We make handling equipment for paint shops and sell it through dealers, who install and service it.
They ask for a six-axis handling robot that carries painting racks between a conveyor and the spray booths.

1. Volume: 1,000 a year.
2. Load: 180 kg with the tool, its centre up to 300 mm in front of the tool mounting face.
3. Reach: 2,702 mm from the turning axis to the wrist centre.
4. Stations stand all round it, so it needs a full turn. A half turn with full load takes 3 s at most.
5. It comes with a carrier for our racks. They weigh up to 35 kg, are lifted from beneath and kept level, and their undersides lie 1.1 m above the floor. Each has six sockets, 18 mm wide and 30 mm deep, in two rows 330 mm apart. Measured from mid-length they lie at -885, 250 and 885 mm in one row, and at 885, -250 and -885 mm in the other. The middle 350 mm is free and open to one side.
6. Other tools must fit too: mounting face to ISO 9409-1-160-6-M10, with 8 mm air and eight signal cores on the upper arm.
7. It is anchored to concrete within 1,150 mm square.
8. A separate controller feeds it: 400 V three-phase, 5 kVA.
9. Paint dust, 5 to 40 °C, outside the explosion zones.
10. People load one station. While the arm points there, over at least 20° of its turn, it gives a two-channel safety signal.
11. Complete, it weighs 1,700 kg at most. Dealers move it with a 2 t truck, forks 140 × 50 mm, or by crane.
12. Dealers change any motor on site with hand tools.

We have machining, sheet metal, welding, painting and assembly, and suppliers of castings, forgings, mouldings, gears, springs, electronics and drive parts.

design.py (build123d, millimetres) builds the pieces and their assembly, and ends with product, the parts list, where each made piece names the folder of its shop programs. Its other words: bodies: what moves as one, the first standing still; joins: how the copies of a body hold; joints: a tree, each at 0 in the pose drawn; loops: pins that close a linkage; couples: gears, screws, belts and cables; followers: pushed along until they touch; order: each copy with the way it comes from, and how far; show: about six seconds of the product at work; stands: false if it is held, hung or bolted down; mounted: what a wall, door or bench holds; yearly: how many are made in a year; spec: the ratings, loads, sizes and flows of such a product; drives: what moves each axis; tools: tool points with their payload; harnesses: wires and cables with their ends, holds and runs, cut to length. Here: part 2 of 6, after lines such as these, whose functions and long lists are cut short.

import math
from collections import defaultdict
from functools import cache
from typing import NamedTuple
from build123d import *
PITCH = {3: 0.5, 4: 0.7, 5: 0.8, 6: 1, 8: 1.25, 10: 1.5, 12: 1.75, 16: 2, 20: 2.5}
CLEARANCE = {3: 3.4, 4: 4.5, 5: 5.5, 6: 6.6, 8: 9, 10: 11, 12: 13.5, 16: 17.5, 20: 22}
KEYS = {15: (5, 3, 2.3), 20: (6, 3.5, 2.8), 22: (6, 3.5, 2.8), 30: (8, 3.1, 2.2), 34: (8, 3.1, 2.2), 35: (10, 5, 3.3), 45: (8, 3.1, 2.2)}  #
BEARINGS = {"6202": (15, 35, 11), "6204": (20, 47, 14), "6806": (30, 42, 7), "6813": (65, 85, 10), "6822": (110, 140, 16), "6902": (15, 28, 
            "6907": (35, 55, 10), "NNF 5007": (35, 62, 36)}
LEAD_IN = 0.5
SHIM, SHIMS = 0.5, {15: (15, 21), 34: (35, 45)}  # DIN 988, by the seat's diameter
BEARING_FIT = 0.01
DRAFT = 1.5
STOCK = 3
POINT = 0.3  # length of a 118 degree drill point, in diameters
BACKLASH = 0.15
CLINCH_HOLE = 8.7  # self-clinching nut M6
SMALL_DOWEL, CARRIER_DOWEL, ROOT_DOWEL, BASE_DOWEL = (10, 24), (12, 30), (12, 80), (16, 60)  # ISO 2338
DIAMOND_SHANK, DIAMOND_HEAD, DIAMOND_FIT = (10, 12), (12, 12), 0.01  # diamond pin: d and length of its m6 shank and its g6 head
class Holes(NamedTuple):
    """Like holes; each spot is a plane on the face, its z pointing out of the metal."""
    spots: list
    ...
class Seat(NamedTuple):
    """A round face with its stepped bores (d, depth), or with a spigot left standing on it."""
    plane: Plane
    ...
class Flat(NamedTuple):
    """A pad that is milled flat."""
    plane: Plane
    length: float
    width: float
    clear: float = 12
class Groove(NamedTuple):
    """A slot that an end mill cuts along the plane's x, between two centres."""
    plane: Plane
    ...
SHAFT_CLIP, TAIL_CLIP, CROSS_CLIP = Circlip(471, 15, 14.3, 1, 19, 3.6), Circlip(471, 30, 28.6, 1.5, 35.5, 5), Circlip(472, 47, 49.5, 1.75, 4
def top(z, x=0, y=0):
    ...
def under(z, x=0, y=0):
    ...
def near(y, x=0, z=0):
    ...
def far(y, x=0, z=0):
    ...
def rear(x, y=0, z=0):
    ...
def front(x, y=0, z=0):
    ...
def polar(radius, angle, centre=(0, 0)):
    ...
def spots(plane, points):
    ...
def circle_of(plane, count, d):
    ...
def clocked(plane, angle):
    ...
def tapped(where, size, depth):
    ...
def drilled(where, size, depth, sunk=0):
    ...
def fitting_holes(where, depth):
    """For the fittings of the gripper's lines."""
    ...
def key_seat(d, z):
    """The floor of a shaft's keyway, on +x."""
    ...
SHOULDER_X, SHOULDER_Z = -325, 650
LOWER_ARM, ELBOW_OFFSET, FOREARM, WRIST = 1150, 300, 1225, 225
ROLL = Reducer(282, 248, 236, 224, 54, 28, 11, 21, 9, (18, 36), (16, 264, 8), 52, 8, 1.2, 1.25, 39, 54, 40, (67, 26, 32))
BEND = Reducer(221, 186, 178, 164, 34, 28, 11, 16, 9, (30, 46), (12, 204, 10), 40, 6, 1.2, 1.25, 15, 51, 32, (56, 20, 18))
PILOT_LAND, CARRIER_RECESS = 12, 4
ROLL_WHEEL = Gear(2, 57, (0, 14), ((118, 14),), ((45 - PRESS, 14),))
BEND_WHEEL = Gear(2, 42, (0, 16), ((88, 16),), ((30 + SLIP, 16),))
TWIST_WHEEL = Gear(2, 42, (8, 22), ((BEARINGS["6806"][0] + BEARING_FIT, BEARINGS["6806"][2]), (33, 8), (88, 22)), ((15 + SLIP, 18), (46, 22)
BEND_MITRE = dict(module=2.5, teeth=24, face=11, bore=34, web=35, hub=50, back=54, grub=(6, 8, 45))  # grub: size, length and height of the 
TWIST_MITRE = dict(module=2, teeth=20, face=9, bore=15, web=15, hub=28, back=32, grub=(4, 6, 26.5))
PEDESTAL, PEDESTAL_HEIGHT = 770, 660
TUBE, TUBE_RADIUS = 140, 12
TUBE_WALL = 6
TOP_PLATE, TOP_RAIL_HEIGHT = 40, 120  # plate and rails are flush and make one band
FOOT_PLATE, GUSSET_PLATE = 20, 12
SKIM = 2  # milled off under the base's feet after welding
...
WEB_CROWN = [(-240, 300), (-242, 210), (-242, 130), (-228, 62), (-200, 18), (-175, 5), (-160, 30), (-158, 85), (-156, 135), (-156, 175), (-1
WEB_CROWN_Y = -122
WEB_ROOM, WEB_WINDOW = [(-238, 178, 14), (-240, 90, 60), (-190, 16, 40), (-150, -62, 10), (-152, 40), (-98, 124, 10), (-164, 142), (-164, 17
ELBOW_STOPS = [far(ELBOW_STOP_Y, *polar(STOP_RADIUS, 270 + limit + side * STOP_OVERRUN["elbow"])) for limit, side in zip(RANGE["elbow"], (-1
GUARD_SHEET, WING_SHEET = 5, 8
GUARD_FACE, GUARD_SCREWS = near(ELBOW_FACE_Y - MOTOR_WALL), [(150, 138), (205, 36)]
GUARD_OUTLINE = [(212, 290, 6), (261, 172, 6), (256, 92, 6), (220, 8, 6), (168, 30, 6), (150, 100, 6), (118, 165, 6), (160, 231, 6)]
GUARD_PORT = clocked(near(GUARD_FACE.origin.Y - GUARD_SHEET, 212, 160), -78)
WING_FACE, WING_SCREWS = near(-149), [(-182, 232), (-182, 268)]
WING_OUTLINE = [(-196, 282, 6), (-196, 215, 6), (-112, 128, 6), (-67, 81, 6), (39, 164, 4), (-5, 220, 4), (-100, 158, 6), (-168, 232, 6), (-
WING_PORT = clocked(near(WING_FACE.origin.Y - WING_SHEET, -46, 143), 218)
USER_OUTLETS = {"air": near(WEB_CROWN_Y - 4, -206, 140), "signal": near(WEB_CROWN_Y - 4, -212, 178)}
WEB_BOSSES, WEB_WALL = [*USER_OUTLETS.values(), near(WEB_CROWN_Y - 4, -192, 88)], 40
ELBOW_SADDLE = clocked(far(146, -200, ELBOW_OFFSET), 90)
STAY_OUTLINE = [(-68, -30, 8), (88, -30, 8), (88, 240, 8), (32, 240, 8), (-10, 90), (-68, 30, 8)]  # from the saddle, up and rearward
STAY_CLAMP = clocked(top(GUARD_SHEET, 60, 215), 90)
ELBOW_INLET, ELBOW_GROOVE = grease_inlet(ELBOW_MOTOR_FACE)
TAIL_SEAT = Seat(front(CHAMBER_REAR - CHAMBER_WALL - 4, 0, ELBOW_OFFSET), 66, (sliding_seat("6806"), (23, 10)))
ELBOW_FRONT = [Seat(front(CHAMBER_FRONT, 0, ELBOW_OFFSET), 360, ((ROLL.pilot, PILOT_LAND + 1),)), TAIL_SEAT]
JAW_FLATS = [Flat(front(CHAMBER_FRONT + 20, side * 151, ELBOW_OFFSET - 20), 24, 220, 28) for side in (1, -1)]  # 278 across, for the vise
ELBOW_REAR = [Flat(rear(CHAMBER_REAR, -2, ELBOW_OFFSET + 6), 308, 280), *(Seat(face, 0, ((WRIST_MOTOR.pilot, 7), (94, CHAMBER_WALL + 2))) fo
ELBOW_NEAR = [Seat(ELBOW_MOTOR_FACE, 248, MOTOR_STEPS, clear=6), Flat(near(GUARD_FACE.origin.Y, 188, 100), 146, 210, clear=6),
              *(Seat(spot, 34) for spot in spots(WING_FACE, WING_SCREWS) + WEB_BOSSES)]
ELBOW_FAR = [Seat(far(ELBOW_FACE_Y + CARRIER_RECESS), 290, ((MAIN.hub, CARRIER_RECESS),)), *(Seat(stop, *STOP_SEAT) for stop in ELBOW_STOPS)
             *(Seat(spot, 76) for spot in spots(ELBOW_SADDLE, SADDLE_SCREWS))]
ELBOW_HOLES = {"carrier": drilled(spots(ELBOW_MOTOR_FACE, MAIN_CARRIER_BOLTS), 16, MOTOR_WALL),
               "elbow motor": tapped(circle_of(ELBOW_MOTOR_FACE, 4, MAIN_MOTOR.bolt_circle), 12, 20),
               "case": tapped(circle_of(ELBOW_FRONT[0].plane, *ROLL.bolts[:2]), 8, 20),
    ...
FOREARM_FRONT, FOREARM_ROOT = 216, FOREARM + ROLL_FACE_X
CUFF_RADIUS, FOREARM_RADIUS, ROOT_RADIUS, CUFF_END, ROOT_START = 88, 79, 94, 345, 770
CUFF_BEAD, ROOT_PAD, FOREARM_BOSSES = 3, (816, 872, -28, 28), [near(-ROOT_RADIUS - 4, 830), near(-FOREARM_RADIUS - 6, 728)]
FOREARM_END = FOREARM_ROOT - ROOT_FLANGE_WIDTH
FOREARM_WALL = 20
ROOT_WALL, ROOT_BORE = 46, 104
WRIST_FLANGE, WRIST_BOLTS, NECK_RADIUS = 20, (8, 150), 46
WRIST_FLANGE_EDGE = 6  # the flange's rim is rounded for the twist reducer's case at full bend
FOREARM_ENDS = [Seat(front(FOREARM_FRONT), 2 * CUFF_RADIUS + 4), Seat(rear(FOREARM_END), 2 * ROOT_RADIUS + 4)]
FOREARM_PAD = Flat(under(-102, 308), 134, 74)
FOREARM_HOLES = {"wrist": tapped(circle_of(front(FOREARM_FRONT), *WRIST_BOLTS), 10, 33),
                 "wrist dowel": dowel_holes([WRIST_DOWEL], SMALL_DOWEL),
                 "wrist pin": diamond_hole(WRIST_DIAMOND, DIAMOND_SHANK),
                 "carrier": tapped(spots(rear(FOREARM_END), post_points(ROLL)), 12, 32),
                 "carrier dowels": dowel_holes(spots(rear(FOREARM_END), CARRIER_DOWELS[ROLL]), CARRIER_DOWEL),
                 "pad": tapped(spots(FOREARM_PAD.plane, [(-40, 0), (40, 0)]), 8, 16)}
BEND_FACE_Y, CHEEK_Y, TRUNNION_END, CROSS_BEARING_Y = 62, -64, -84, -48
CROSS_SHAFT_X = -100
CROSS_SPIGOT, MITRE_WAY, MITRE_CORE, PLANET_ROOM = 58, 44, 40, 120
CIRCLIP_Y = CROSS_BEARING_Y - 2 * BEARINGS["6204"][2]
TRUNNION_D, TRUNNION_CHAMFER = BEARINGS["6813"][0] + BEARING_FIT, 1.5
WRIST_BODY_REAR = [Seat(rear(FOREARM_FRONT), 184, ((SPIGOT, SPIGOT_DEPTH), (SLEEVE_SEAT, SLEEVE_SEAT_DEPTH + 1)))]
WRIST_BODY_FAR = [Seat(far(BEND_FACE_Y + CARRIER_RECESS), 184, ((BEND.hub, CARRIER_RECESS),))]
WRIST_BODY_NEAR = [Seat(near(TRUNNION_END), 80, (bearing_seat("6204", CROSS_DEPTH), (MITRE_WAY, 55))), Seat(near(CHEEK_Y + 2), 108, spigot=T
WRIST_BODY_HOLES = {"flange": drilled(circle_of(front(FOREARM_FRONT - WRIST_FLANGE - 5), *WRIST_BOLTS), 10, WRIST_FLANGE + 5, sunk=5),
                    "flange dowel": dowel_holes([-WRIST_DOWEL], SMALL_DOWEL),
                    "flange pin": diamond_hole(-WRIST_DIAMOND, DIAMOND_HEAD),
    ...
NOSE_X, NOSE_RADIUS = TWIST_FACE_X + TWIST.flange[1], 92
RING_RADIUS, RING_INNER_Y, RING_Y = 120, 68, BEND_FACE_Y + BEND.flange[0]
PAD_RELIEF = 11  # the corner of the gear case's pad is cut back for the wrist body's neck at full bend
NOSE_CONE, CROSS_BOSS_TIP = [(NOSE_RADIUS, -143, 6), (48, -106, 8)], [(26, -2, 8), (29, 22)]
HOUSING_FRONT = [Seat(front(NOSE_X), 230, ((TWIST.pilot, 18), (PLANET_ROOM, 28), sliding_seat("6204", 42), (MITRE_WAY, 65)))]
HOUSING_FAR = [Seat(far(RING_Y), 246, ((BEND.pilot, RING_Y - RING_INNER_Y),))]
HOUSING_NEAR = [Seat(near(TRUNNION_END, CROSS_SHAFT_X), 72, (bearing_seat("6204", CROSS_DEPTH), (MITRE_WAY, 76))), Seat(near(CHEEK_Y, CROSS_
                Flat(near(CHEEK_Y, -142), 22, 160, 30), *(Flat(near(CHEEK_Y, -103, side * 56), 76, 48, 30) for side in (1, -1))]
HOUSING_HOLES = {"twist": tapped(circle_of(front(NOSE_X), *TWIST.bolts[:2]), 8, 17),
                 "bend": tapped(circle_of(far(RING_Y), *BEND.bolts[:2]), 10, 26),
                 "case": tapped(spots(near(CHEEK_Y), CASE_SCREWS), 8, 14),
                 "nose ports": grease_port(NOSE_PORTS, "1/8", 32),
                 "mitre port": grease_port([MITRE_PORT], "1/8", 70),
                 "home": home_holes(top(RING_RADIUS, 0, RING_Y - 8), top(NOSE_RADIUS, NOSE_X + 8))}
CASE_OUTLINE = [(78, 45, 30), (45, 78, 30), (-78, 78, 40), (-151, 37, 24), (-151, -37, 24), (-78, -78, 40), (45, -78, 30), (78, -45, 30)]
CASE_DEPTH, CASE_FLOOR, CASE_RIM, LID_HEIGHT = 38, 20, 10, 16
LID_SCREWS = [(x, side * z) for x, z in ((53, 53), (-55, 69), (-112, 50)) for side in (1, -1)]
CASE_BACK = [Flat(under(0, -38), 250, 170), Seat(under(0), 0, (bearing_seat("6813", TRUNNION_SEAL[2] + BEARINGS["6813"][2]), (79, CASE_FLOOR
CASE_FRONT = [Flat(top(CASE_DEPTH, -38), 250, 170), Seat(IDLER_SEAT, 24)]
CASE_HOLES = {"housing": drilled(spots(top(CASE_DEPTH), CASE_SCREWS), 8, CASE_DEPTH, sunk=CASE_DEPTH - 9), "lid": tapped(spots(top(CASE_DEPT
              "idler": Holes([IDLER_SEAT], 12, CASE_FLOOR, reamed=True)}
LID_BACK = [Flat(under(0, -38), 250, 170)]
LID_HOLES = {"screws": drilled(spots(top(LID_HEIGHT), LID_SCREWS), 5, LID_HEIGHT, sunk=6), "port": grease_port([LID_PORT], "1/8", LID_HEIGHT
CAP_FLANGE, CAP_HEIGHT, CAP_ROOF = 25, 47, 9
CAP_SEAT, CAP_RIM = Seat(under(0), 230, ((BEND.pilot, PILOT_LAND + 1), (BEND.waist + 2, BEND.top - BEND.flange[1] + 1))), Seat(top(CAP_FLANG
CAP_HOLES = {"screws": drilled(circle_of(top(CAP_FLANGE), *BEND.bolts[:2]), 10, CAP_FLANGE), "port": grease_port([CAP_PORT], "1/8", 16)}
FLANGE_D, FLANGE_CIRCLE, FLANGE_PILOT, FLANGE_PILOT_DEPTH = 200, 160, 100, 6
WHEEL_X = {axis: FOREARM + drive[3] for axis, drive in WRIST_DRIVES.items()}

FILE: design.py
BEND_WHEEL_END, TWIST_WHEEL_END = WHEEL_X["bend"] + BEND_WHEEL.outside[-1][1], WHEEL_X["twist"] + TWIST_WHEEL.outside[-1][1]
SPINDLE_START, SPINDLE_END, TAIL_START, TAIL_END = BEND_MITRE["web"], 250, 880, BEND_WHEEL_END + 3.5
TUBE_D, TUBE_BORE, TUBE_SOCKET, SPINDLE_BORE, CLIP_ROOM = 30, 20, 24, 18, 24
TUBE_START, TUBE_END = SPINDLE_END - TUBE_SOCKET, TAIL_START + TUBE_SOCKET
FRONT_BEARING_X, STEADY_BEARING_X, LOCATING_BEARING_X = BEND_MITRE["back"] + SHIM, 196, TUBE_START - BEARINGS["6902"][2]
SHAFT_START, SHAFT_END = TWIST_MITRE["web"] - 3.5, TWIST_WHEEL_END + 3
NEEDLE_BEARING = (15, 21, 16)
NEEDLE_SEAT = NEEDLE_BEARING[1] - 2 * BEARING_FIT, NEEDLE_BEARING[2] + 2  # N6
KEY_LENGTH, KEY_FROM_END = 14, 8
CROSS_START, CROSS_SHAFT_LENGTH = TWIST_MITRE["web"], 84
ROLL_STUB, ROLL_BORE = (45, ROLL.top + ROLL.face + 3, WHEEL_X["roll"] + ROLL_WHEEL.span[1] - FOREARM_ROOT), 36
END_WASHERS = {6: (28, 3), 8: (42, 4), 16: (44, 8)}

# ---------------------------------------------------------------- tool: z points away from the flange

# The frame is for painting racks of up to 35 kg, which put 24 MPa on the rails' welds; heavier work, up to the arm's 180 kg, takes a tool of its own.
DISC_HEIGHT, POST, POST_LENGTH = 18, 60, 235
TOOL_PLATE, FRAME_TUBE, FRAME_WALL, FRAME_LENGTH = (300, 200, 10), 30, 3, 1850
FRAME_WIDTH = 360
CROSS_TUBE_AT, SKID_AT, LOCATOR_AT = 130, 250, (-885, 250, 885)
DISC_HOLES = {"screws": drilled(circle_of(top(DISC_HEIGHT + 5), 6, FLANGE_CIRCLE), 10, DISC_HEIGHT),
              "dowel": Holes([top(DISC_HEIGHT + 5, FLANGE_CIRCLE / 2)], DIAMOND_HEAD[0], DISC_HEIGHT + 2, reamed=True)}

# ---------------------------------------------------------------- brackets and boards

SHEET = 3
SADDLE_TOP, SADDLE_LENGTH, SADDLE_HEIGHT, SADDLE_WIDTH = 64, 128, 46, 56
MAST_SIZE = (50, 200, 100)  # foot, height, width
MAST_STEP = (MAST_RADIUS - CLAMP_SIZE[TRUNK_D][2] / 2, 45)  # it is cranked, so that its clamp holds the loom on the swing axis
MAST_CLAMP, MAST_PORT = clocked(rear(MAST_STEP[0], -MAST_OFFSET, 184), 90), clocked(front(MAST_STEP[0] - SHEET, -15, 97), -90)
TRAY_SIZE = (260, 30, 220)
TRAY_FOOT, TRAY_SCREWS = top(52, BOX_X), [(-85, 19), (15, 19)]
TRAY_CLAMP, TRAY_BOARD = top(SHEET, -235, 70), top(SHEET, -115, -62)
PAN_RADIUS, PAN_HEIGHT, PAN_WALL, PAN_DRAFT = 214, 40, 1.8, 3  # the loom's loop glides in it, clear of the casting
BOARD_THICKNESS, BOARD_CORNER, BOARD_HOLE, SPACER_HEIGHT = 1.6, 2, 3.2, 6
SUPPLY_BOARD, SUPPLY_BOARD_SCREWS = (80, 56), [(x, y) for x in (-35, 35) for y in (-23, 23)]
# Multi-port unit: a board and a battery pack under a closed cover; its cables leave toward -x through a gland.
PORT_BOARD, PORT_BOARD_X, PORT_BOARD_SCREWS = (40, 54), -20, [(8, -22), (8, 22)]
PORT_SOCKETS = {"J1": -20.5, "J3": -8, "J4": 8, "J2": 20.5}
SOCKET_PEGS = [((3.2 - PORT_BOARD[0] / 2, y + side * 2.5), 1.7) for y in PORT_SOCKETS.values() for side in (1, -1)]  # Nano-Fit 2 x 3
BUS_CABLE_D, ENCODER_CABLE_D = 5.7, 4.6
BATTERY_X, BATTERY_SCREWS = 22, [(0, -23), (0, 23)]
GLAND, GLAND_X, GLAND_SCREWS, GLAND_SQUEEZE = (14, 56, 22), -70, [(3.5, -14), (3.5, 14)], 0.3
PORT_CABLE_Z = GLAND[2] / 2
COVER_PLAN, COVER_HEIGHT, COVER_WALL, COVER_POSTS = (-74, 44, -33, 33), 32, 2, [(-55, 0), (36, 0)]
GASKET_SHEET, GASKET_FITTED = 2, 1.4

# ================================================================ modelling helpers

UP = (Align.CENTER, Align.CENTER, Align.MIN)
DOWN = (Align.CENTER, Align.CENTER, Align.MAX)


def outline(points):
    """A face through corners (u, v) or (u, v, radius)."""
    if sum(a[0] * b[1] - b[0] * a[1] for a, b in zip(points, [*points[1:], points[0]])) < 0:
        points = points[::-1]
    with BuildSketch() as sketch:
        Polygon(*[p[:2] for p in points], align=None)
        for u, v, radius in (p for p in points if len(p) == 3):
            fillet(sketch.vertices().sort_by_distance((u, v, 0))[0], radius)
    return sketch.face()


def spun(points, plane=Plane.XY):
    """A solid of revolution about the plane's z, through corners (r, z) or (r, z, radius)."""
    with BuildPart() as part:
        revolve(Plane.XZ * outline(points), Axis.Z)
    return plane * part.solid()


def drafted(face, height, edge=0, plane=Plane.XY, draft=DRAFT):
    """A drafted prism that stands on the plane, with its top edge rounded."""
    with BuildPart() as part:
        extrude(face, height, taper=draft)
        if edge:
            fillet(part.edges().group_by(Axis.Z)[-1], edge)
    return plane * part.solid()


def oblong(u0, u1, v0, v1, radius):
    return outline([(u0, v0, radius), (u1, v0, radius), (u1, v1, radius), (u0, v1, radius)])


def boss(plane, d, depth, stock=STOCK):
    """A cast boss under a machined face."""
    return spun([(0, stock), (d / 2, stock), (d / 2 + (depth + stock) * 0.05, -depth), (0, -depth)], plane)


def ridge(plane, stock, half=125):
    """What lies beyond a cast face that is drafted both ways from the plane's x."""
    section = outline([(0, stock), (half, stock - 0.02 * half), (half, stock + 20), (-half, stock + 20), (-half, stock - 0.02 * half)])
    return plane * Solid.extrude(rear(-half) * section, (2 * half, 0, 0))


def contour(y, points):
    """The closed B-spline of control points (x, z) at y, as the poles of its cubic spans."""
    p = [Vector(x, y, z) for x, z in points]
    return [[(a + b * 4 + c) / 6, (b * 2 + c) / 3, (b + c * 2) / 3, (b + c * 4 + d) / 6] for a, b, c, d in zip(p, p[1:] + p[:1], p[2:] + p[:2], p[3:] + p[:3])]


def blend(a, b, share):
    return [(p[0] + (q[0] - p[0]) * share, p[1] + (q[1] - p[1]) * share) for p, q in zip(a, b)]


def flowing(*levels):
    """A smooth body along y from its first level (y, control points) to its last; the others draw it toward them."""
    rings = [contour(*level) for level in levels]
    skin = [Face.make_bezier_surface(list(poles)) for poles in zip(*rings)]
    ends = [Face(Wire([Edge.make_bezier(*poles) for poles in rings[k]])) for k in (0, -1)]
    return Solid(Shell(skin + ends))


def beam(rows, parting, wall=0):
    """A loft along z through full, rounded sections that lean in from the parting."""
    wires = []
    for z, x0, x1, y0, y1 in rows:
        middle, quarters = (x0 + x1) / 2, []
        for x, y, way in ((x1 - wall, y1 - wall, 1), (x0 + wall, y1 - wall, -1), (x0 + wall, y0 + wall, 1), (x1 - wall, y0 + wall, -1)):
            lean = math.copysign(0.05 * (y - parting), middle - x)
            quarters.append(Edge.make_bezier(*[(x, parting, z), (x + lean, y, z), (x + 0.1 * (middle - x), y, z), (middle, y, z)][::way]))
        wires.append(Wire(quarters))
    return Solid.make_loft(wires)


def seat_profile(seat):
    """Corners (r, z) of what a seat's cutters take away."""
    if seat.spigot:
        return [(seat.spigot / 2, seat.clear), (seat.face / 2, seat.clear), (seat.face / 2, 0), (seat.spigot / 2, 0)]
    rim = seat.face / 2 or seat.steps[0][0] / 2 + 2 * LEAD_IN
    points, floor = [(0, seat.clear), (rim, seat.clear), (rim, 0)], 0
    for d, depth in seat.steps:
        points += [(d / 2 + LEAD_IN, floor), (d / 2, floor - LEAD_IN)] if floor > -8 else [(d / 2, floor)]
        floor = -depth
        points.append((d / 2, floor))
    return [*points, (0, floor)]


def hole_profile(holes):
    """Corners (r, z) of a hole with its counterbore, thread and drill point."""
    steps = [step for step in (holes.counterbore, holes.thread and (holes.thread, holes.thread_depth), (holes.d, holes.depth)) if step]
    points, floor = [(0, 1)], 1
    for d, depth in steps:
        points += [(d / 2, floor), (d / 2, -depth)]
        floor = -depth
    return [*points, (0, floor - POINT * holes.d)]


def machine(*features):
    """Cuts flats, grooves, seats and holes out of the part that is being built."""
    for feature in features:
        if isinstance(feature, Flat):
            pad = oblong(-feature.length / 2, feature.length / 2, -feature.width / 2, feature.width / 2, 5)
            extrude(feature.plane * pad, feature.clear, mode=Mode.SUBTRACT)
        elif isinstance(feature, Groove):
            with BuildSketch(feature.plane.offset(-feature.depth)) as slot:
                with Locations(((feature.start + feature.end) / 2, 0)):
                    SlotCenterToCenter(feature.end - feature.start, feature.width)
            extrude(slot.sketch, feature.depth + 1, mode=Mode.SUBTRACT)
        elif isinstance(feature, Seat):
            add(spun(seat_profile(feature), feature.plane), mode=Mode.SUBTRACT)
        else:
            cutter = spun(hole_profile(feature))
            add([spot * cutter for spot in feature.spots], mode=Mode.SUBTRACT)


def ring(d_in, d_out, z0, z1, plane=Plane.XY):
    return spun([(d_in / 2, z0), (d_out / 2, z0), (d_out / 2, z1), (d_in / 2, z1)], plane)


def step_line(steps, side):
    """Corners (r, z) along steps (d, end height) and cones (d, end height, end d), outside (side 1) or inside (-1), with a chamfer at the ends and on proud shoulders."""
    points, start, before = [], 0, 0
    for (d, end, *cone), after in zip(steps, [*(step[0] for step in steps[1:]), None]):
        r, relief = d / 2, d / 2 - side * LEAD_IN
        proud = [not cone and (other is None or side > 0 and d - other > 3 * LEAD_IN) for other in (before if start else None, after)]
        before = cone[0] if cone else d
        points += [(relief, start), (r, start + LEAD_IN)] if proud[0] else [(r, start)]
        points += [(r, end - LEAD_IN), (relief, end)] if proud[1] else [(before / 2, end)]
        start = end
    return list(dict.fromkeys(points))


def stepped(outside, inside=()):
    """A turned body from its steps."""
    core = step_line(inside, -1) if inside else [(0, 0), (0, outside[-1][1])]
    return spun(step_line(outside, 1) + core[::-1])


def tooth_angle(module, teeth, radius):
    """Half the angle that an involute tooth of 20 degrees spans at a radius."""
    pitch, pressure = module * teeth / 2, math.radians(20)
    local = math.acos(min(1, pitch * math.cos(pressure) / radius))
    return math.degrees((math.pi * module - BACKLASH) / (4 * pitch) + math.tan(pressure) - pressure - math.tan(local) + local)


@cache
def gear_face(module, teeth, addendum=1):
    """The section of a spur gear, with a tooth on +x."""
    pitch = module * teeth / 2
    root, tip = pitch - 1.25 * module, pitch + addendum * module
    foot = max(root, pitch * math.cos(math.radians(20)))
    edges = []
    for k in range(teeth):
        def at(radius, side, tooth=k):
            return polar(radius, tooth * 360 / teeth + side * tooth_angle(module, teeth, radius))
        for side in (-1, 1):
            edges.append(Edge.make_three_point_arc(at(foot, side), at((foot + tip) / 2, side), at(tip, side)))
            if foot > root:
                edges.append(Edge.make_line(at(root, side), at(foot, side)))
        edges += [Edge.make_line(at(tip, -1), at(tip, 1)), Edge.make_line(at(root, 1), at(root, -1, k + 1))]
    return Face(Wire(edges))


def toothed(module, teeth, z0, z1, addendum=1):
    return Solid.extrude(Pos(0, 0, z0) * gear_face(module, teeth, addendum), (0, 0, z1 - z0))


def key_bar(shaft, z0, z1, play=0):
    """The room of a key in its hub, on +x; with play, the key that a bought shaft comes with."""
    width, sunk, proud = KEYS[shaft]
    return Solid.make_box(sunk + proud - play, width, z1 - z0, Plane((shaft / 2 - sunk, -width / 2, z0)))


def cut_keyways(keyways, angle=0):
    """Closed keyways (shaft's d, middle height)."""
    for d, z in keyways:
        with BuildSketch(Plane(Rot(0, 0, angle) * key_seat(d, z).location)) as slot:
            SlotOverall(KEY_LENGTH, KEYS[d][0])
        extrude(slot.sketch, KEYS[d][1] + 1, mode=Mode.SUBTRACT)


def circlip_groove(clip, plane):
    """The plane is the face that the circlip holds."""
    return ring(*sorted((clip.groove, clip.edge)), 0, clip.width, plane)


# ================================================================ castings: body with stock, cored room, machined piece

def drum_panel():
    """What the shallow panel takes out of the drum's wall."""
    with BuildPart() as part:
        for width, low, high, mode in ((*DRUM_PANEL, DRUM_TOP + 1, Mode.ADD), (DRUM_PAD[0], 0, DRUM_PAD[1], Mode.SUBTRACT)):
            inside = DRUM_RADIUS - (7 if mode is Mode.ADD else 20)
            section = outline([(inside, low), (DRUM_RADIUS, low), (DRUM_RADIUS, high), (inside - 2, high)])
            revolve(Rot(0, 0, DRUM_PANEL_ANGLE - width / 2) * (Plane.XZ * section), Axis.Z, width, mode=mode)
    return part.part


@cache
def base_body():
    floor, half = top(BASE_RELIEF), BASE_PLATE / 2
    with BuildPart() as part:
        add(drafted(oblong(-half, half, -half, half, 45), BASE_PLATE_TOP - BASE_RELIEF, 6, floor))
        add(spun([(0, BASE_RELIEF), (DRUM_RADIUS, BASE_RELIEF), (DRUM_RADIUS - 6, DRUM_TOP, 4), (0, DRUM_TOP)]))
        add(drafted(oblong(100, BOX_X + 5.8, -BOX_WIDTH / 2, BOX_WIDTH / 2, 16), BOX_TOP - BASE_RELIEF, 9, floor, 1))
        # The box flows into the drum.
        web = drafted(outline([(100, 150), (235, 150), (235, BOX_WIDTH / 2 - 2), (176, BOX_WIDTH / 2 + 1, 70), (122, 204), (100, 190)]), BOX_TOP - BASE_RELIEF - 12, 0, floor)
        add([web, mirror(web, Plane.XZ, mode=Mode.PRIVATE)])
        add(drafted(oblong(NOSE_BOX_X, -100, -NOSE_BOX_WIDTH / 2, NOSE_BOX_WIDTH / 2, 26), NOSE_BOX_TOP - BASE_RELIEF, 16, floor))
        # The swing stop's housing, with an ear over each end of the bar, and its trough.
        add(drafted(oblong(150, STOP_HOUSING_X, 4 - BOX_WIDTH / 2, BOX_WIDTH / 2 - 4, 16), STOP_HOUSING_TOP - BOX_TOP + 14, 3, top(BOX_TOP - 14), 1))
        ear = drafted(oblong(*STOP_EAR, 5), STOP_EAR_TOP - STOP_HOUSING_TOP + 5, 2, top(STOP_HOUSING_TOP - 5), 1)
        add([ear, mirror(ear, Plane.XZ, mode=Mode.PRIVATE)])
        mouth = TROUGH_END + (DRUM_TOP - STOP_BAR_AT[1] + SLIDER_BUFFER.d / 2) * math.tan(math.radians(1))
        add(drafted(oblong(*TROUGH, -mouth, mouth, 6), DRUM_TOP - TROUGH_FLOOR, 3, under(DRUM_TOP), 1), mode=Mode.SUBTRACT)
        add(drum_panel(), mode=Mode.SUBTRACT)
        for pad in BASE_PADS:
            add(drafted(oblong(-BASE_PAD / 2, BASE_PAD / 2, -BASE_PAD / 2, BASE_PAD / 2, 42), BASE_RELIEF + STOCK, 0, pad.plane.offset(-BASE_RELIEF), 5))
        # Well for the swing reducer, with a raised seat and a hub for the cable sleeve.
        low, high = SWING_FACE_Z - 4, SWING_FACE_Z + CARRIER_RECESS + STOCK
        add(spun([(0, high - 4), (58, high - 4), (62, low), (130, low), (134, high - 4), (171, high - 4), (172, high), (190, high), (194, low + 4),
                  (222, low + 4, 6), (225, DRUM_TOP + 1), (0, DRUM_TOP + 1)]), mode=Mode.SUBTRACT)
    return part.part


@cache
def base_room():
    ceiling, boss_face = BASE_CEILING_Z + 5, BASE_CEILING_Z - STOCK
    with BuildPart() as part:
        add(spun([(0, 0), (222, 0), (218, ceiling, 24), (178, ceiling), (174, boss_face), (136, boss_face), (132, ceiling),
                  (SLEEVE_D / 2 - STOCK, ceiling), (SLEEVE_D / 2 - STOCK, 235), (0, 235)]))
        add(drafted(oblong(NOSE_BOX_X + 20, 0, -100, 100, 20), NOSE_BOX_TOP - 20, 10))
        extrude(PANEL.offset(-24) * oblong(-150, 150, -98, 100, 14), STOP_HOUSING_X - BOX_X + 21)
        extrude(PANEL.offset(-24) * oblong(-150, 150, -98, TROUGH_FLOOR - PANEL.origin.Z - 16, 14), -170)
        extrude(PANEL.offset(-190) * oblong(-140, 140, -90, 56, 14), -130)
        extrude(PANEL.offset(-30) * oblong(-PANEL_WINDOW[0] / 2, PANEL_WINDOW[0] / 2, -PANEL_WINDOW[1] / 2, PANEL_WINDOW[1] / 2, 14), 50)
    return part.part


def make_base():
    with BuildPart() as part:
        add(base_body())
        add(base_room(), mode=Mode.SUBTRACT)
        machine(*BASE_PADS, BASE_CEILING, BASE_SEAT, *BASE_SPOT_FACES, BASE_REAR, SLIDER_GUIDE, *BASE_HOLES.values())
    return part.part


def rib(rows, radius):
    """A ruled body along y through rounded rectangles (y, x0, x1, z0, z1)."""
    return Solid.make_loft([near(y) * oblong(*sides, radius).outer_wire() for y, *sides in rows], ruled=True)


def motor_recess(face):
    """The bowl in which a main motor stands, with a raised seat on its floor."""
    return spun([(0, STOCK), (122, STOCK), (124, -1), (RECESS_RADIUS, -1, 9), (RECESS_RADIUS + 8, 160), (0, 160)], face)

@cache
def turret_body():
    with BuildPart() as part:
        add(flowing((TURRET_PARTING, CHEEK_EDGE), (CHEEK_RIM_Y + 5, blend(CHEEK_EDGE, CHEEK_RIM, 0.12)), (CHEEK_RIM_Y - 5, blend(CHEEK_EDGE, CHEEK_RIM, 0.2)),
                    (CHEEK_RIM_Y - 20, CHEEK_RIM), (CHEEK_CROWN_Y + 2, blend(CHEEK_RIM, CHEEK_CROWN, 0.45)), (CHEEK_CROWN_Y, CHEEK_CROWN)))
        add(flowing((TURRET_PARTING - 1, blend(CHEEK_EDGE, CHEEK_RIM, 0.02)), (CHEEK_INNER_Y - 1, blend(CHEEK_EDGE, CHEEK_RIM, 0.1)), (CHEEK_INNER_Y, CHEEK_RIM)))
        add(rib(DECK_ROWS, 10))
        # Seats of the swing motor and of the sleeve's seal, and the balancer's lug.
        add(rib([(TURRET_PARTING, 68, 272, 340, SWING_MOTOR_Z + 8), (108, 73, 267, 340, SWING_MOTOR_Z + STOCK)], 8))
        add(rib([(TURRET_PARTING, -131, 90, 340, CENTRE_BOSS_Z + 7.5), (84, -126, 90, 340, CENTRE_BOSS_Z + STOCK)], 8))
        add(drafted(outline([(-62, -110), (64, -110), (42, 46, 40), (-48, 46, 40)]), 50, 5, PIVOT_PIN.offset(-61)))
        add(boss(PIVOT_PIN, PIN_FLANGE - 2, 20))
        seat = SHOULDER_FACE_Y + CARRIER_RECESS + STOCK
        add(spun([(0, seat), (COLLAR_RADIUS - 1.5, seat), (COLLAR_RADIUS, TURRET_PARTING), (0, TURRET_PARTING)], far(0, SHOULDER_X, SHOULDER_Z)))
        add(spun([(0, SHOULDER_FACE_Y), (FLARE_RADIUS - 24, SHOULDER_FACE_Y, 10), (FLARE_RADIUS, CHEEK_INNER_Y - 5), (FLARE_RADIUS + 0.5, TURRET_PARTING), (0, TURRET_PARTING)], far(0, *FLARE_AT)))
        add(boss(TURRET_STOP, STOP_BOSS, 70))
        add(rib([(TURRET_PARTING, -325, -230, 306, 390), (60, -321, -230, 309, 387)], 10))
        for pad in FORK_PADS[:2]:
            add(drafted(oblong(-61, 61, -30, 32, 8), FORK_Y + TURRET_PARTING + STOCK, 2, pad.offset(-FORK_Y - TURRET_PARTING)))
        add([boss(spot, 28, 20, 0) for spot in spots(near(CHEEK_BOSS_Y), CHEEK_BOSSES)])
        add(drafted(oblong(*CHEEK_PAD, 8), 12, 2, near(CHEEK_BOSS_Y + 13), 3))
        add(ring(0, 448, DECK_Z - STOCK, 330))
        add([motor_recess(SHOULDER_MOTOR_FACE), ring(0, 200, 0, 20, CHEEK_FLAT)], mode=Mode.SUBTRACT)
    return part.part


@cache
def turret_rooms():
    """The gear room, the deck's hollow round it, and the cheek's hollow."""
    motor = top(0, *SWING_MOTOR_AT)
    under_motor = drafted(oblong(96, 252, -92, 86, 12), 40, 0, top(338))
    with BuildPart() as gears:
        add(under_motor)
        add(ring(0, 338, 300, 400), mode=Mode.INTERSECT)
        add(spun([(0, 290), (187, 290), (187, 321), (170, 321), (170, 360, 4), (86, 360), (84, 355), (67, 355), (67, 371), (47, 371), (47, 410), (0, 410)]))
        add(ring(0, 80, 328, 430, motor))
    with BuildPart() as deck:
        extrude(top(290) * outline(DECK_ROOM), DECK_ROOM_TOP - 290)
        add(under_motor)
        add([spun([(0, 280), (224, 280), (224, 339, 4), (186, 339), (186, 400), (0, 400)]), ring(0, 112, 318, 400, motor)], mode=Mode.SUBTRACT)
    with BuildPart() as cheek:
        add(flowing((CHEEK_INNER_Y - 19, CHEEK_ROOM), (CHEEK_RIM_Y, CHEEK_ROOM), (CHEEK_CROWN_Y + 28, blend(CHEEK_ROOM, CHEEK_ROOM_CROWN, 0.5)), (CHEEK_CROWN_Y + 22, CHEEK_ROOM_CROWN)))
        add(ring(0, 2 * RECESS_RADIUS + 40, 0, 200, SHOULDER_MOTOR_FACE), mode=Mode.SUBTRACT)
        add(ring(0, 70, 85, 250, near(0, *CHEEK_CABLE_HOLE)))
        add(ring(0, 130, 85, 130, near(0, *CHEEK_WINDOW)))
    return [gears.part, deck.part, cheek.part]


def make_turret():
    with BuildPart() as part:
        add(turret_body())
        add(turret_rooms(), mode=Mode.SUBTRACT)
        machine(*TURRET_UNDER, *TURRET_TOP, *TURRET_NEAR, *TURRET_FAR, SHOULDER_GROOVE, *TURRET_HOLES.values())
    return part.part


def arm_hub(face, radius, back):
    """A joint's barrel, drafted both ways from the parting."""
    parting, depth = face.origin.Y - ARM_PARTING, face.origin.Y - back
    return spun([(0, STOCK), (radius + 0.03 * parting, STOCK), (radius, parting), (radius + 0.06 * (depth - parting), depth, 16), (0, depth)], face)


@cache
def lower_arm_body():
    with BuildPart() as part:
        add(beam(ARM_ROWS, ARM_PARTING))
        add([arm_hub(ARM_HUBS[0], ARM_LOW_RADIUS, ARM_LOW_BACK), arm_hub(ARM_HUBS[1], ARM_HIGH_RADIUS, ARM_HIGH_BACK)])
        add([boss(stop, STOP_BOSS, ARM_PARTING - ARM_LOW_Y, 2.5) for stop in ARM_STOPS])
        add(boss(ARM_ELBOW_STOP, STOP_BOSS, 20))
        add([boss(spot, 24, 16, 2) for spot in ARM_BOSSES] + [boss(lug, 26, ARM_PARTING - lug.origin.Y, 0) for lug in HUB_LUGS])
        add([boss(spot, 70, 22) for saddle in ARM_SADDLES for spot in spots(saddle, SADDLE_SCREWS)])
        ledge = drafted(oblong(*ARM_LEDGE, 6), 24, 4, near(ARM_PARTING), 3)
        add([ledge, mirror(ledge, near(ARM_PARTING), mode=Mode.PRIVATE), drafted(oblong(-20, 20, -30, 30, 8), 20, 3, ARM_PAD, 3)])
        # Pockets for the reducers, and the dish behind the shoulder with the crank pin's boss.
        for hub in ARM_HUBS:
            add(spun([(0, 30), (140, 30), (137, -ARM_POCKET, 6), (0, -ARM_POCKET)], hub), mode=Mode.SUBTRACT)
        add(spun([(0, 96), (132, 96, 14), (146, 190), (0, 190)], far(0)), mode=Mode.SUBTRACT)
        add(spun([(0, STOCK), (PIN_FLANGE / 2 + 2, STOCK), (PIN_FLANGE / 2 + 4, ARM_PARTING - PIVOT_FACE_Y), (PIN_FLANGE / 2, -99, 12), (0, -99)], CRANK_PIN))
    return part.part


@cache
def lower_arm_room():
    with BuildPart() as part:
        add(beam(ARM_ROWS, ARM_PARTING, ARM_WALL))
        with Locations((0, 120, 85)):
            Box(400, 300, 940, align=UP, mode=Mode.INTERSECT)
        add([*(ring(0, 334, -250, 50, hub) for hub in ARM_HUBS), ring(0, STOP_BOSS, -250, 50, ARM_ELBOW_STOP), ring(0, STOP_BOSS - 4, -68, 50, ARM_STOPS[0])], mode=Mode.SUBTRACT)
        add([spun([(0, 20), (80, 20), (70, -20), (0, -20)], window) for window in ARM_WINDOWS], mode=Mode.SUBTRACT)
        add([ring(0, ARM_WINDOW, -30, 20, window) for window in ARM_WINDOWS])
        add(spun([(0, -68), (24, -68, 8), (26, -120), (0, -120)], ARM_STOPS[1]))
    return part.part


def make_lower_arm():
    with BuildPart() as part:
        add(lower_arm_body())
        add(lower_arm_room(), mode=Mode.SUBTRACT)
        machine(*ARM_NEAR, *ARM_FAR, *ARM_HOLES.values())
    return part.part


@cache
def elbow_housing_body():
    back = ELBOW_FACE_Y + CARRIER_RECESS
    with BuildPart() as part:
        # Gear chamber: round toward the near side, and drawn out to the corners of the three motors.
        section = outline([(0, CHAMBER_TOP), (-88, CHAMBER_TOP - 2, 70), (-146, 40, 40), (-146, -100, 20), (-70, 2 - CHAMBER_TOP, 60), (0, -CHAMBER_TOP),
                           (116, 3 - CHAMBER_TOP, 14), (CHAMBER_TOP + 5, 0, 200), (116, CHAMBER_TOP - 3, 14)])
        extrude(rear(CHAMBER_FRONT - 10, 0, ELBOW_OFFSET) * section, 140)
        plan = [(CHAMBER_FRONT - 6, 0), (CHAMBER_FRONT - 2, -150), (CHAMBER_REAR + 2, -150), (CHAMBER_REAR + 6, 0), (CHAMBER_REAR + 2, 150), (CHAMBER_FRONT - 2, 150)]
        extrude(outline(plan), 2 * ELBOW_OFFSET, mode=Mode.INTERSECT)
        add(flowing((0, WEB_EDGE), (-60, blend(WEB_EDGE, WEB_CROWN, 0.12)), (WEB_CROWN_Y + 4, blend(WEB_EDGE, WEB_CROWN, 0.45)), (WEB_CROWN_Y, WEB_CROWN)))
        add(flowing((-1, blend(WEB_EDGE, WEB_CROWN, 0.02)), (back - 4, blend(WEB_EDGE, WEB_CROWN, 0.05)), (back - 3, blend(WEB_EDGE, WEB_CROWN, 0.15))))
        add(spun([(0, -8), (ELBOW_RING - 1, -8, 4), (ELBOW_RING, 0), (ELBOW_RING - 1, back - 2, 4), (143, back - 2), (141, back + STOCK), (0, back + STOCK)], far(0)))
        lug = outline([(120, -20), (238, 26, 24), (174, 166, 20), (70, 132)])
        add([drafted(lug, 7.5, 2, near(0)), mirror(drafted(lug, back - 1, 4, near(0)), Plane.XZ, mode=Mode.PRIVATE)])
        add([boss(stop, STOP_BOSS, ELBOW_STOP_Y) for stop in ELBOW_STOPS])
        add([boss(spot, 28, 18) for spot in spots(WING_FACE, WING_SCREWS) + WEB_BOSSES])
        add([boss(spot, 70, 34) for spot in spots(ELBOW_SADDLE, SADDLE_SCREWS)])
        add(motor_recess(ELBOW_MOTOR_FACE.offset(-0.5)), mode=Mode.SUBTRACT)
    return part.part


@cache
def elbow_housing_rooms():
    """The gear chamber, and the web's hollow."""
    length, axis = CHAMBER_REAR - CHAMBER_WALL - CHAMBER_FRONT, rear(CHAMBER_FRONT, 0, ELBOW_OFFSET)
    with BuildPart() as chamber:
        bore, hub = ROLL.pilot / 2 - STOCK, TAIL_SEAT.plane.origin.X - CHAMBER_FRONT - STOCK
        add(spun([(0, -25), (bore, -25), (bore, 41, 6), (92, 60), (90, length, 8), (32, length, 2), (31, hub), (18.5, hub), (18, length + 1, 3), (0, length + 1)], axis))
        add([spun([(0, -74), (50, -74, 3), (50, -CHAMBER_WALL - 1), (0, -CHAMBER_WALL - 1)], face) for face in WRIST_MOTOR_FACES.values()])
    with BuildPart() as web:
        add(drafted(outline(WEB_ROOM), 96, 0, near(10), 4))
        add([ring(0, 50, 0, 60, far(0, *WEB_WINDOW)), ring(0, 24, -WEB_WALL - 40, -WEB_WALL, USER_OUTLETS["signal"])])
        wall = spun([(0, 0), (CHAMBER_TOP, 0), (CHAMBER_TOP, 32), (bore + 11, 50), (108, 66), (0, 66)], axis)
        add([wall, ring(0, STOP_BOSS, -68, 10, ELBOW_STOPS[0])], mode=Mode.SUBTRACT)
    return [chamber.part, web.part]


def make_elbow_housing():
    with BuildPart() as part:
        add(elbow_housing_body())
        add(elbow_housing_rooms(), mode=Mode.SUBTRACT)
        machine(*ELBOW_FRONT, *JAW_FLATS, *ELBOW_REAR, *ELBOW_NEAR, *ELBOW_FAR, ELBOW_GROOVE, *ELBOW_HOLES.values())
    return part.part


@cache
def forearm_body():
    start, end = FOREARM_FRONT - STOCK, FOREARM_END + STOCK
    with BuildPart() as part:
        add(spun([(0, start - 3), (CUFF_RADIUS, start - 3), (CUFF_RADIUS, CUFF_END - 22, 4), (CUFF_RADIUS + CUFF_BEAD, CUFF_END - 17, 4), (CUFF_RADIUS + CUFF_BEAD, CUFF_END - 5, 6),
                  (FOREARM_RADIUS - 1, CUFF_END + 8, 14), (FOREARM_RADIUS + 1, ROOT_START - 18, 8), (ROOT_RADIUS - 1, ROOT_START - 10, 4),
                  (ROOT_RADIUS, end + 3), (0, end + 3)], rear(0)))
        add([ridge(front(start), 1), ridge(rear(end), 1.5)], mode=Mode.SUBTRACT)
        # Pads and bosses for the user's equipment.
        add([drafted(oblong(*ROOT_PAD, 8), 28, 3, top(ROOT_RADIUS - 14), 4), *(boss(spot, 22, 14, 0) for spot in FOREARM_BOSSES)])
        add(drafted(oblong(-65, 65, -35, 35, 14), 40, 2, FOREARM_PAD.plane.offset(STOCK - 40), 4))
        add(spun([(0, 70), (20, 70), (17, 98, 6), (0, 98)], top(0, 325)))
    return part.part


@cache
def forearm_room():
    with BuildPart() as part:
        bore, root = FOREARM_RADIUS - FOREARM_WALL, ROOT_RADIUS - FOREARM_WALL
        add(spun([(0, FOREARM_FRONT - 40), (bore, FOREARM_FRONT - 40), (bore, ROOT_START - 10, 20), (root, ROOT_START + 20, 20), (root, FOREARM_END - ROOT_WALL, 12),
                  (ROOT_BORE / 2, FOREARM_END - ROOT_WALL, 4), (ROOT_BORE / 2, FOREARM_END + 40), (0, FOREARM_END + 40)], rear(0)))
    return part.part


def make_forearm():
    with BuildPart() as part:
        add(forearm_body())
        add(forearm_room(), mode=Mode.SUBTRACT)
        machine(*FOREARM_ENDS, FOREARM_PAD, *FOREARM_HOLES.values())
    return part.part


@cache
def wrist_body_body():
    face, flange = BEND_FACE_Y + CARRIER_RECESS + 2, FOREARM_FRONT - WRIST_FLANGE
    with BuildPart() as part:
        add(spun([(0, TRUNNION_END - 5), (36, TRUNNION_END - 5), (38, -67), (50, -64, 3), (52, 0, 30), (88, 40, 12), (88, face + 4), (0, face + 4)], far(0)))
        add([ridge(near(TRUNNION_END), 3), ridge(far(face), 2)], mode=Mode.SUBTRACT)
        add(spun([(0, 10), (NECK_RADIUS, 10), (NECK_RADIUS, 170, 30), (60, flange - 5.5, 6), (CUFF_RADIUS, flange - 1.5, WRIST_FLANGE_EDGE),
                  (CUFF_RADIUS, FOREARM_FRONT + 6), (0, FOREARM_FRONT + 6)], rear(0)))
        add(ridge(rear(FOREARM_FRONT), 4), mode=Mode.SUBTRACT)
        # Spine from the reducer's bowl back to the flange.
        spine = outline([(30, 10), (flange + 4, 10), (flange + 4, 58), (30, 62)])
        add([drafted(spine, 20, 10, draft=3), mirror(drafted(spine, 20, 10, draft=3), Plane.XY, mode=Mode.PRIVATE)])
    return part.part


@cache
def wrist_body_room():
    with BuildPart() as part:
        add(spun([(0, -36), (36, -36, 22), (36, FOREARM_FRONT + 15), (0, FOREARM_FRONT + 15)], rear(0)))
        add(spun([(0, -100), (20, -100), (20, 0), (38, 0, 10), (38, 85), (0, 85)], far(0)))
    return part.part


def make_wrist_body():
    with BuildPart() as part:
        add(wrist_body_body())
        add(wrist_body_room(), mode=Mode.SUBTRACT)
        machine(*WRIST_BODY_REAR, *WRIST_BODY_FAR, *WRIST_BODY_NEAR, *WRIST_BODY_HOLES.values())
        rim = TRUNNION_D / 2
        lead_in = spun([(rim - TRUNNION_CHAMFER - 1, 1), (rim + 1, 1), (rim + 1, -TRUNNION_CHAMFER - 1)], near(TRUNNION_END))
        add([lead_in, circlip_groove(CROSS_CLIP, near(CIRCLIP_Y))], mode=Mode.SUBTRACT)
    return part.part


@cache
def tilting_housing_body():
    with BuildPart() as part:
        add(spun([(0, NOSE_X - 6), (NOSE_RADIUS, NOSE_X - 6), *NOSE_CONE, (0, -88)], rear(0)))
        add(spun([(0, RING_INNER_Y), (85, RING_INNER_Y), (RING_RADIUS, RING_INNER_Y + 5, 5), (RING_RADIUS, RING_Y + 6), (0, RING_Y + 6)], far(0)))
        add([ridge(front(NOSE_X), 4), ridge(far(RING_Y), 4.5)], mode=Mode.SUBTRACT)
        add(spun([(0, -4), *CROSS_BOSS_TIP, (29, 30), (32, 50), (32, 2 - TRUNNION_END), (0, 3 - TRUNNION_END)], near(0, CROSS_SHAFT_X)))
        # Bridge from the nose to the ring, and the pad for the gear case.
        bridge = [(-168, 20), (-108, 20), (-108, 69), (-100, 71), (-100, 91), (-168, 91)]
        pad = [(-150, -38), (-75 - PAD_RELIEF, -38), (-75, -38 - PAD_RELIEF), (-75, -67), (-150, -67)]
        for plan, half in ((bridge, 54), (pad, 53)):
            side = drafted(outline(plan), half)
            add([side, mirror(side, Plane.XY, mode=Mode.PRIVATE)])
    return part.part


@cache
def tilting_housing_rooms():
    reach, core = CROSS_SHAFT_X - NOSE_X, MITRE_CORE / 2
    with BuildPart() as part:
        add(spun([(0, 6 - reach), (core, 6 - reach), (core, -25), (56, -25, 3), (57, -15), (73, -15, 3), (74, 20), (0, 20)], front(NOSE_X)))
        add(spun([(0, 5), (core - 0.5, 5, 2), (core - 0.5, 103), (0, 103)], near(0, CROSS_SHAFT_X)))
    return [part.part, ring(0, BEND.pilot - 2 * STOCK, RING_INNER_Y - 6, RING_Y + 16, far(0))]


def make_tilting_housing():
    with BuildPart() as part:
        add(tilting_housing_body())
        add(tilting_housing_rooms(), mode=Mode.SUBTRACT)
        machine(*HOUSING_FRONT, *HOUSING_FAR, *HOUSING_NEAR, *HOUSING_HOLES.values())
        add(circlip_groove(CROSS_CLIP, near(CIRCLIP_Y, CROSS_SHAFT_X)), mode=Mode.SUBTRACT)
    return part.part


def case_pocket():
    """The room for the spur gears, inside the rim."""
    with BuildSketch() as sketch:
        add(outline(CASE_OUTLINE))
        offset(amount=-CASE_RIM)
    return sketch.face()


@cache
def gear_case_body():
    with BuildPart() as part:
        add(drafted(outline(CASE_OUTLINE), CASE_DEPTH + 4, 0, under(CASE_DEPTH + 2)))
        add(drafted(case_pocket(), CASE_DEPTH + 2 - CASE_FLOOR, 2, under(CASE_DEPTH + 2)), mode=Mode.SUBTRACT)
        add([boss(spot, 13, CASE_DEPTH - CASE_FLOOR + 2, 1.9) for spot in spots(top(CASE_DEPTH), LID_SCREWS)])
    return part.part


def make_gear_case():
    with BuildPart() as part:
        add(gear_case_body())
        machine(*CASE_BACK, *CASE_FRONT, *CASE_HOLES.values())
    return part.part


@cache
def gear_cover_body():
    with BuildPart() as part:
        add(drafted(outline(CASE_OUTLINE), LID_HEIGHT + 2, 8, top(-2), 3))
        # Room for the two shafts' end screws.
        add([spun([(0, -3), (d / 2, -3), (d / 2 - 2, 9, 4), (0, 9)], top(0, x)) for x, d in ((0, 76), (CROSS_SHAFT_X, 60))], mode=Mode.SUBTRACT)
    return part.part


def make_gear_cover():
    with BuildPart() as part:
        add(gear_cover_body())
        machine(*LID_BACK, *LID_HOLES.values())
    return part.part


@cache
def reducer_cap_body():
    with BuildPart() as part:
        add(spun([(0, -STOCK), (113, -STOCK), (112, CAP_FLANGE + 2.5), (93, CAP_FLANGE + 2.5), (91, CAP_HEIGHT, 12), (0, CAP_HEIGHT)]))
    return part.part


@cache
def reducer_cap_room():
    ceiling = CAP_HEIGHT - CAP_ROOF
    return spun([(0, -30), (86, -30), (87.5, -STOCK), (86.5, 19), (81, 19), (80, ceiling, 5), (0, ceiling)])


def make_reducer_cap():
    with BuildPart() as part:
        add(reducer_cap_body())
        add(reducer_cap_room(), mode=Mode.SUBTRACT)
        machine(CAP_SEAT, CAP_RIM, *CAP_HOLES.values())
    return part.part


# ================================================================ sawn tubes

class Tube(NamedTuple):
    width: float
    height: float
    wall: float
    radius: float
    length: float
    holes: tuple = ()

LEG = Tube(TUBE, TUBE, TUBE_WALL, TUBE_RADIUS, LEG_LENGTH, (Holes([near(-TUBE / 2, 0, LOW_RAIL_Z - FOOT_PLATE)], 6, TUBE_WALL + 1),))  # vent into the rail
RAIL = Tube(TUBE, TUBE, TUBE_WALL, TUBE_RADIUS, RAIL_LENGTH, (Holes([near(-TUBE / 2, 0, RAIL_LENGTH / 2)], 6, TUBE_WALL + 1),))  # vent
TOP_RAIL_VENT = RAIL.holes[0]._replace(spots=[near(-TOP_RAIL_HEIGHT / 2, 0, RAIL_LENGTH / 2)])
TOP_RAIL_TIPS = Holes([far(TOP_RAIL_HEIGHT / 2, y - LEG_AT, x + RAIL_LENGTH / 2) for x, y in BASE_BOLTS if y > LEG_AT - TUBE / 2], TIP_ROOM, TUBE_WALL + 3)
TOP_RAIL = RAIL._replace(height=TOP_RAIL_HEIGHT, holes=(TOP_RAIL_VENT, TOP_RAIL_TIPS))
FORK_POCKET = Tube(*FORK_TUBE, FORK_TUBE_WALL, 12, FORK_TUBE_LENGTH)
TOOL_POST = Tube(POST, POST, 4, 5, POST_LENGTH, (Holes([far(POST / 2, 0, 30)], 4, 5),))  # vent
FRAME_RAIL = Tube(FRAME_TUBE, FRAME_TUBE, FRAME_WALL, 3, FRAME_LENGTH)
FRAME_CROSS = FRAME_RAIL._replace(length=FRAME_WIDTH - 2 * FRAME_TUBE, holes=(Holes([far(FRAME_TUBE / 2, 0, 30)], 4, 4),))
FRAME_SKID = FRAME_RAIL._replace(length=FRAME_WIDTH)


def sawn(tube):
    with BuildPart() as part:
        with BuildSketch():
            RectangleRounded(tube.width, tube.height, tube.radius)
            inside = tube.width - 2 * tube.wall, tube.height - 2 * tube.wall
            if tube.radius > tube.wall:
                RectangleRounded(*inside, tube.radius - tube.wall, mode=Mode.SUBTRACT)
            else:
                Rectangle(*inside, mode=Mode.SUBTRACT)
        extrude(amount=tube.length)
        machine(*tube.holes)
    return part.part


def make_pedestal_leg():
    return sawn(LEG)


def make_pedestal_rail():
    return sawn(RAIL)


def make_pedestal_top_rail():
    return sawn(TOP_RAIL)


def make_fork_pocket():
    return sawn(FORK_POCKET)


def make_tool_post():
    return sawn(TOOL_POST)


def make_frame_rail():
    return sawn(FRAME_RAIL)


def make_frame_cross_tube():
    return sawn(FRAME_CROSS)


def make_frame_skid():
    return sawn(FRAME_SKID)


# ================================================================ plates and bent brackets

class Plate(NamedTuple):
    """Corners or a diameter, the holes that are cut with them, and what is machined afterwards."""
    corners: list
    thickness: float
    cut: list = []
    holes: list = []
    windows: list = []
    d: float = 0


class Bent(NamedTuple):
    """A strip along y, bent along the corners (x, z) of its underside."""
    line: list
    thickness: float
    width: float
    cut: list = []
    holes: list = []


def corners_of(length, width, radius, centre=(0, 0)):
    return [(centre[0] + sx * length / 2, centre[1] + sy * width / 2, radius) for sx, sy in ((1, 1), (-1, 1), (-1, -1), (1, -1))]


def tapped_sheet(where, size, thickness=SHEET):
    return tapped(where, size, thickness + 2 * PITCH[size])


def clinch_holes(where):
    return Holes(where, CLINCH_HOLE, SHEET + 1)


def port_holes(plane, thickness=SHEET):
    """What a multi-port unit is screwed into."""
    small = [(shift + x, y) for shift, points in ((PORT_BOARD_X, PORT_BOARD_SCREWS), (BATTERY_X, BATTERY_SCREWS), (GLAND_X, GLAND_SCREWS)) for x, y in points]
    return [tapped_sheet(spots(plane, small + COVER_POSTS), 3, thickness)]


def seen_from(plane, other):
    return Plane(plane.location.inverse() * other.location)


POCKET_LOW, POCKET_HIGH = (FORK_TUBE_AT[1] + side * FORK_TUBE[1] / 2 for side in (-1, 1))
PEDESTAL_PADS = [Flat(top(TOP_PLATE - SKIM, pad.plane.origin.X, pad.plane.origin.Y), BASE_PAD + 10, BASE_PAD + 10) for pad in BASE_PADS]
PEDESTAL_THREADS = tapped_sheet(spots(top(TOP_PLATE - SKIM), BASE_BOLTS), 20, TOP_PLATE)
PEDESTAL_DRAINS = drilled(circle_of(top(TOP_PLATE), 4, 440), 8, TOP_PLATE)  # under the base's hollow
PEDESTAL_DOWELS = Holes(spots(top(TOP_PLATE), BASE_DOWELS), BASE_DOWEL[0], BASE_DOWEL_SUNK + 1, reamed=True)
PEDESTAL_TOP = Plate(corners_of(PEDESTAL, PEDESTAL, TUBE_RADIUS), TOP_PLATE, holes=[*PEDESTAL_PADS, PEDESTAL_THREADS, PEDESTAL_DOWELS, PEDESTAL_DRAINS])
PEDESTAL_FOOT = Plate(corners_of(FOOT, FOOT, 10, (FOOT_OFFSET, FOOT_OFFSET)), FOOT_PLATE, [(p, 20) for p in ANCHORS])
GUSSET = Plate([(0, 0), (GUSSET_RUN, 0), (GUSSET_RUN, 12), (12, GUSSET_RISE), (0, GUSSET_RISE)], GUSSET_PLATE)
FORK_FOOT_PLATE = Plate(corners_of(*FORK_FOOT, 10), FORK_PLATE, [(p, CLEARANCE[16]) for p in FORK_BOLTS])
FORK_ARM = Plate([(FORK_PLATE, -27), (95, -27, 20), (185, POCKET_LOW - 14, 10), (185, POCKET_LOW), (50, POCKET_LOW), (FORK_PLATE, 22)], FORK_PLATE)
LIFTING_LUG = Plate([(-FORK_LUG[0] / 2, 0), (FORK_LUG[0] / 2, 0), (26, FORK_LUG[1], 24), (-26, FORK_LUG[1], 24)], FORK_PLATE, [((0, 44), FORK_EYE)])
FRAME_PLATE = Plate(corners_of(*TOOL_PLATE[:2], 6), TOOL_PLATE[2])
ARM_COVER_PLATE = Plate([], ARM_COVER_SHEET, [(polar(ARM_COVER_CIRCLE / 2, 45 + 90 * k), CLEARANCE[5]) for k in range(4)], d=ARM_COVER)
NOSE_COVER_PLATE = Plate(corners_of(*NOSE_COVER[:2], 10), NOSE_COVER[2], [(p, CLEARANCE[6]) for p in NOSE_SCREWS])
CONNECTOR_PLATE = Plate(corners_of(*PANEL_SIZE, 8), PANEL_SHEET, [(p, CLEARANCE[6]) for p in PANEL_SCREWS + [(y, z + TRAY_FOOT.origin.Z - PANEL.origin.Z) for y, z in TRAY_SCREWS]],
                        [tapped_sheet(spots(top(PANEL_SHEET, *INLET_AT), INLET_SCREWS), 4, PANEL_SHEET), tapped_sheet(spots(top(PANEL_SHEET), [EARTH_AT, SCREEN_AT]), 5, PANEL_SHEET),
                         fitting_holes(spots(top(PANEL_SHEET), USER_INLETS.values()), 16)],
                        [corners_of(*INLET_CUTOUT, 3, INLET_AT)])
ELBOW_GUARD = Plate(GUARD_OUTLINE, GUARD_SHEET, [(p, CLEARANCE[8]) for p in GUARD_SCREWS], port_holes(seen_from(GUARD_FACE, GUARD_PORT), GUARD_SHEET))
ELBOW_WING = Plate(WING_OUTLINE, WING_SHEET, [(p, CLEARANCE[8]) for p in WING_SCREWS], port_holes(seen_from(WING_FACE, WING_PORT), WING_SHEET))
CABLE_STAY = Plate(STAY_OUTLINE, GUARD_SHEET, [(p, CLEARANCE[8]) for p in SADDLE_SCREWS] + [(tuple(spot.origin)[:2], CLINCH_HOLE) for spot in spots(STAY_CLAMP, CLAMP_SCREWS[ARM_LOOM_D])])
GASKET_HALF = [(COVER_PLAN[1] + 1, COVER_PLAN[3] + 1, 4), (COVER_PLAN[0] - 1, COVER_PLAN[3] + 1, 4), (COVER_PLAN[0] - 1, GLAND[1] / 2), (COVER_PLAN[1] - 4, GLAND[1] / 2, 1)]
COVER_GASKET = Plate(GASKET_HALF + [(x, -y, *radius) for x, y, *radius in GASKET_HALF[::-1]], GASKET_SHEET)
END_PLATES = {size: Plate([], thickness, [((0, 0), CLEARANCE[size])], d=d) for size, (d, thickness) in END_WASHERS.items()}

SADDLE_LEG = SADDLE_TOP / 2 - SHEET
CABLE_SADDLE = Bent([(-SADDLE_LENGTH / 2, 0), (-SADDLE_LEG, 0), (-SADDLE_LEG, SADDLE_HEIGHT - SHEET), (SADDLE_LEG, SADDLE_HEIGHT - SHEET), (SADDLE_LEG, 0), (SADDLE_LENGTH / 2, 0)],
                    SHEET, SADDLE_WIDTH, [drilled(spots(top(SHEET), SADDLE_SCREWS), 8, SHEET), clinch_holes(spots(top(SADDLE_HEIGHT), CLAMP_SCREWS[ARM_LOOM_D]))])
CABLE_MAST = Bent([(-MAST_SIZE[0], 0), (0, 0), (0, MAST_STEP[1]), MAST_STEP, (MAST_STEP[0], MAST_SIZE[1])], SHEET, MAST_SIZE[2],
                  [drilled(spots(top(SHEET), MAST_SCREWS), 8, SHEET), clinch_holes(spots(-MAST_CLAMP.offset(-SHEET), CLAMP_SCREWS[TRUNK_D]))], port_holes(MAST_PORT))
BASE_TRAY = Bent([(-TRAY_SIZE[0], 0), (0, 0), (0, TRAY_SIZE[1])], SHEET, TRAY_SIZE[2],
                 [clinch_holes(spots(TRAY_CLAMP, CLAMP_SCREWS[TRUNK_D]) + [-spot for spot in spots(rear(-SHEET), TRAY_SCREWS)])],
                 [tapped_sheet(spots(TRAY_BOARD, SUPPLY_BOARD_SCREWS), 3)])
DOG_WEB = Plane((DOG_REACH, 0, DOG_HEIGHT), (0, 0, 1), (-1, 0, 0))
DOG_BRACKET = Bent([(-16, 0), (DOG_REACH + DOG_SHEET, 0), (DOG_REACH + DOG_SHEET, DOG_HEIGHT + DOG[0] / 2 - 1)], DOG_SHEET, 50,
                   [drilled(spots(top(DOG_SHEET), DOG_SCREWS), 8, DOG_SHEET), drilled(spots(DOG_WEB, DOG_SCREWS), 6, DOG_SHEET)])


def plate_face(plate):
    with BuildSketch() as sketch:
        add(outline(plate.corners)) if plate.corners else Circle(plate.d / 2)
        for centre, d in plate.cut:
            with Locations(centre):
                Circle(d / 2, mode=Mode.SUBTRACT)
        for window in plate.windows:
            add(outline(window), mode=Mode.SUBTRACT)
    return sketch.face()


def flat_plate(plate, broken=(), edge=LEAD_IN):
    """The outline of a plate that is too large to tumble is chamfered at the heights under broken."""
    with BuildPart() as part:
        extrude(plate_face(plate), plate.thickness)
        for z in broken:
            chamfer(part.faces().filter_by(Plane.XY).sort_by_distance((0, 0, z))[0].outer_wire().edges(), edge)
        machine(*plate.holes)
    return part.part
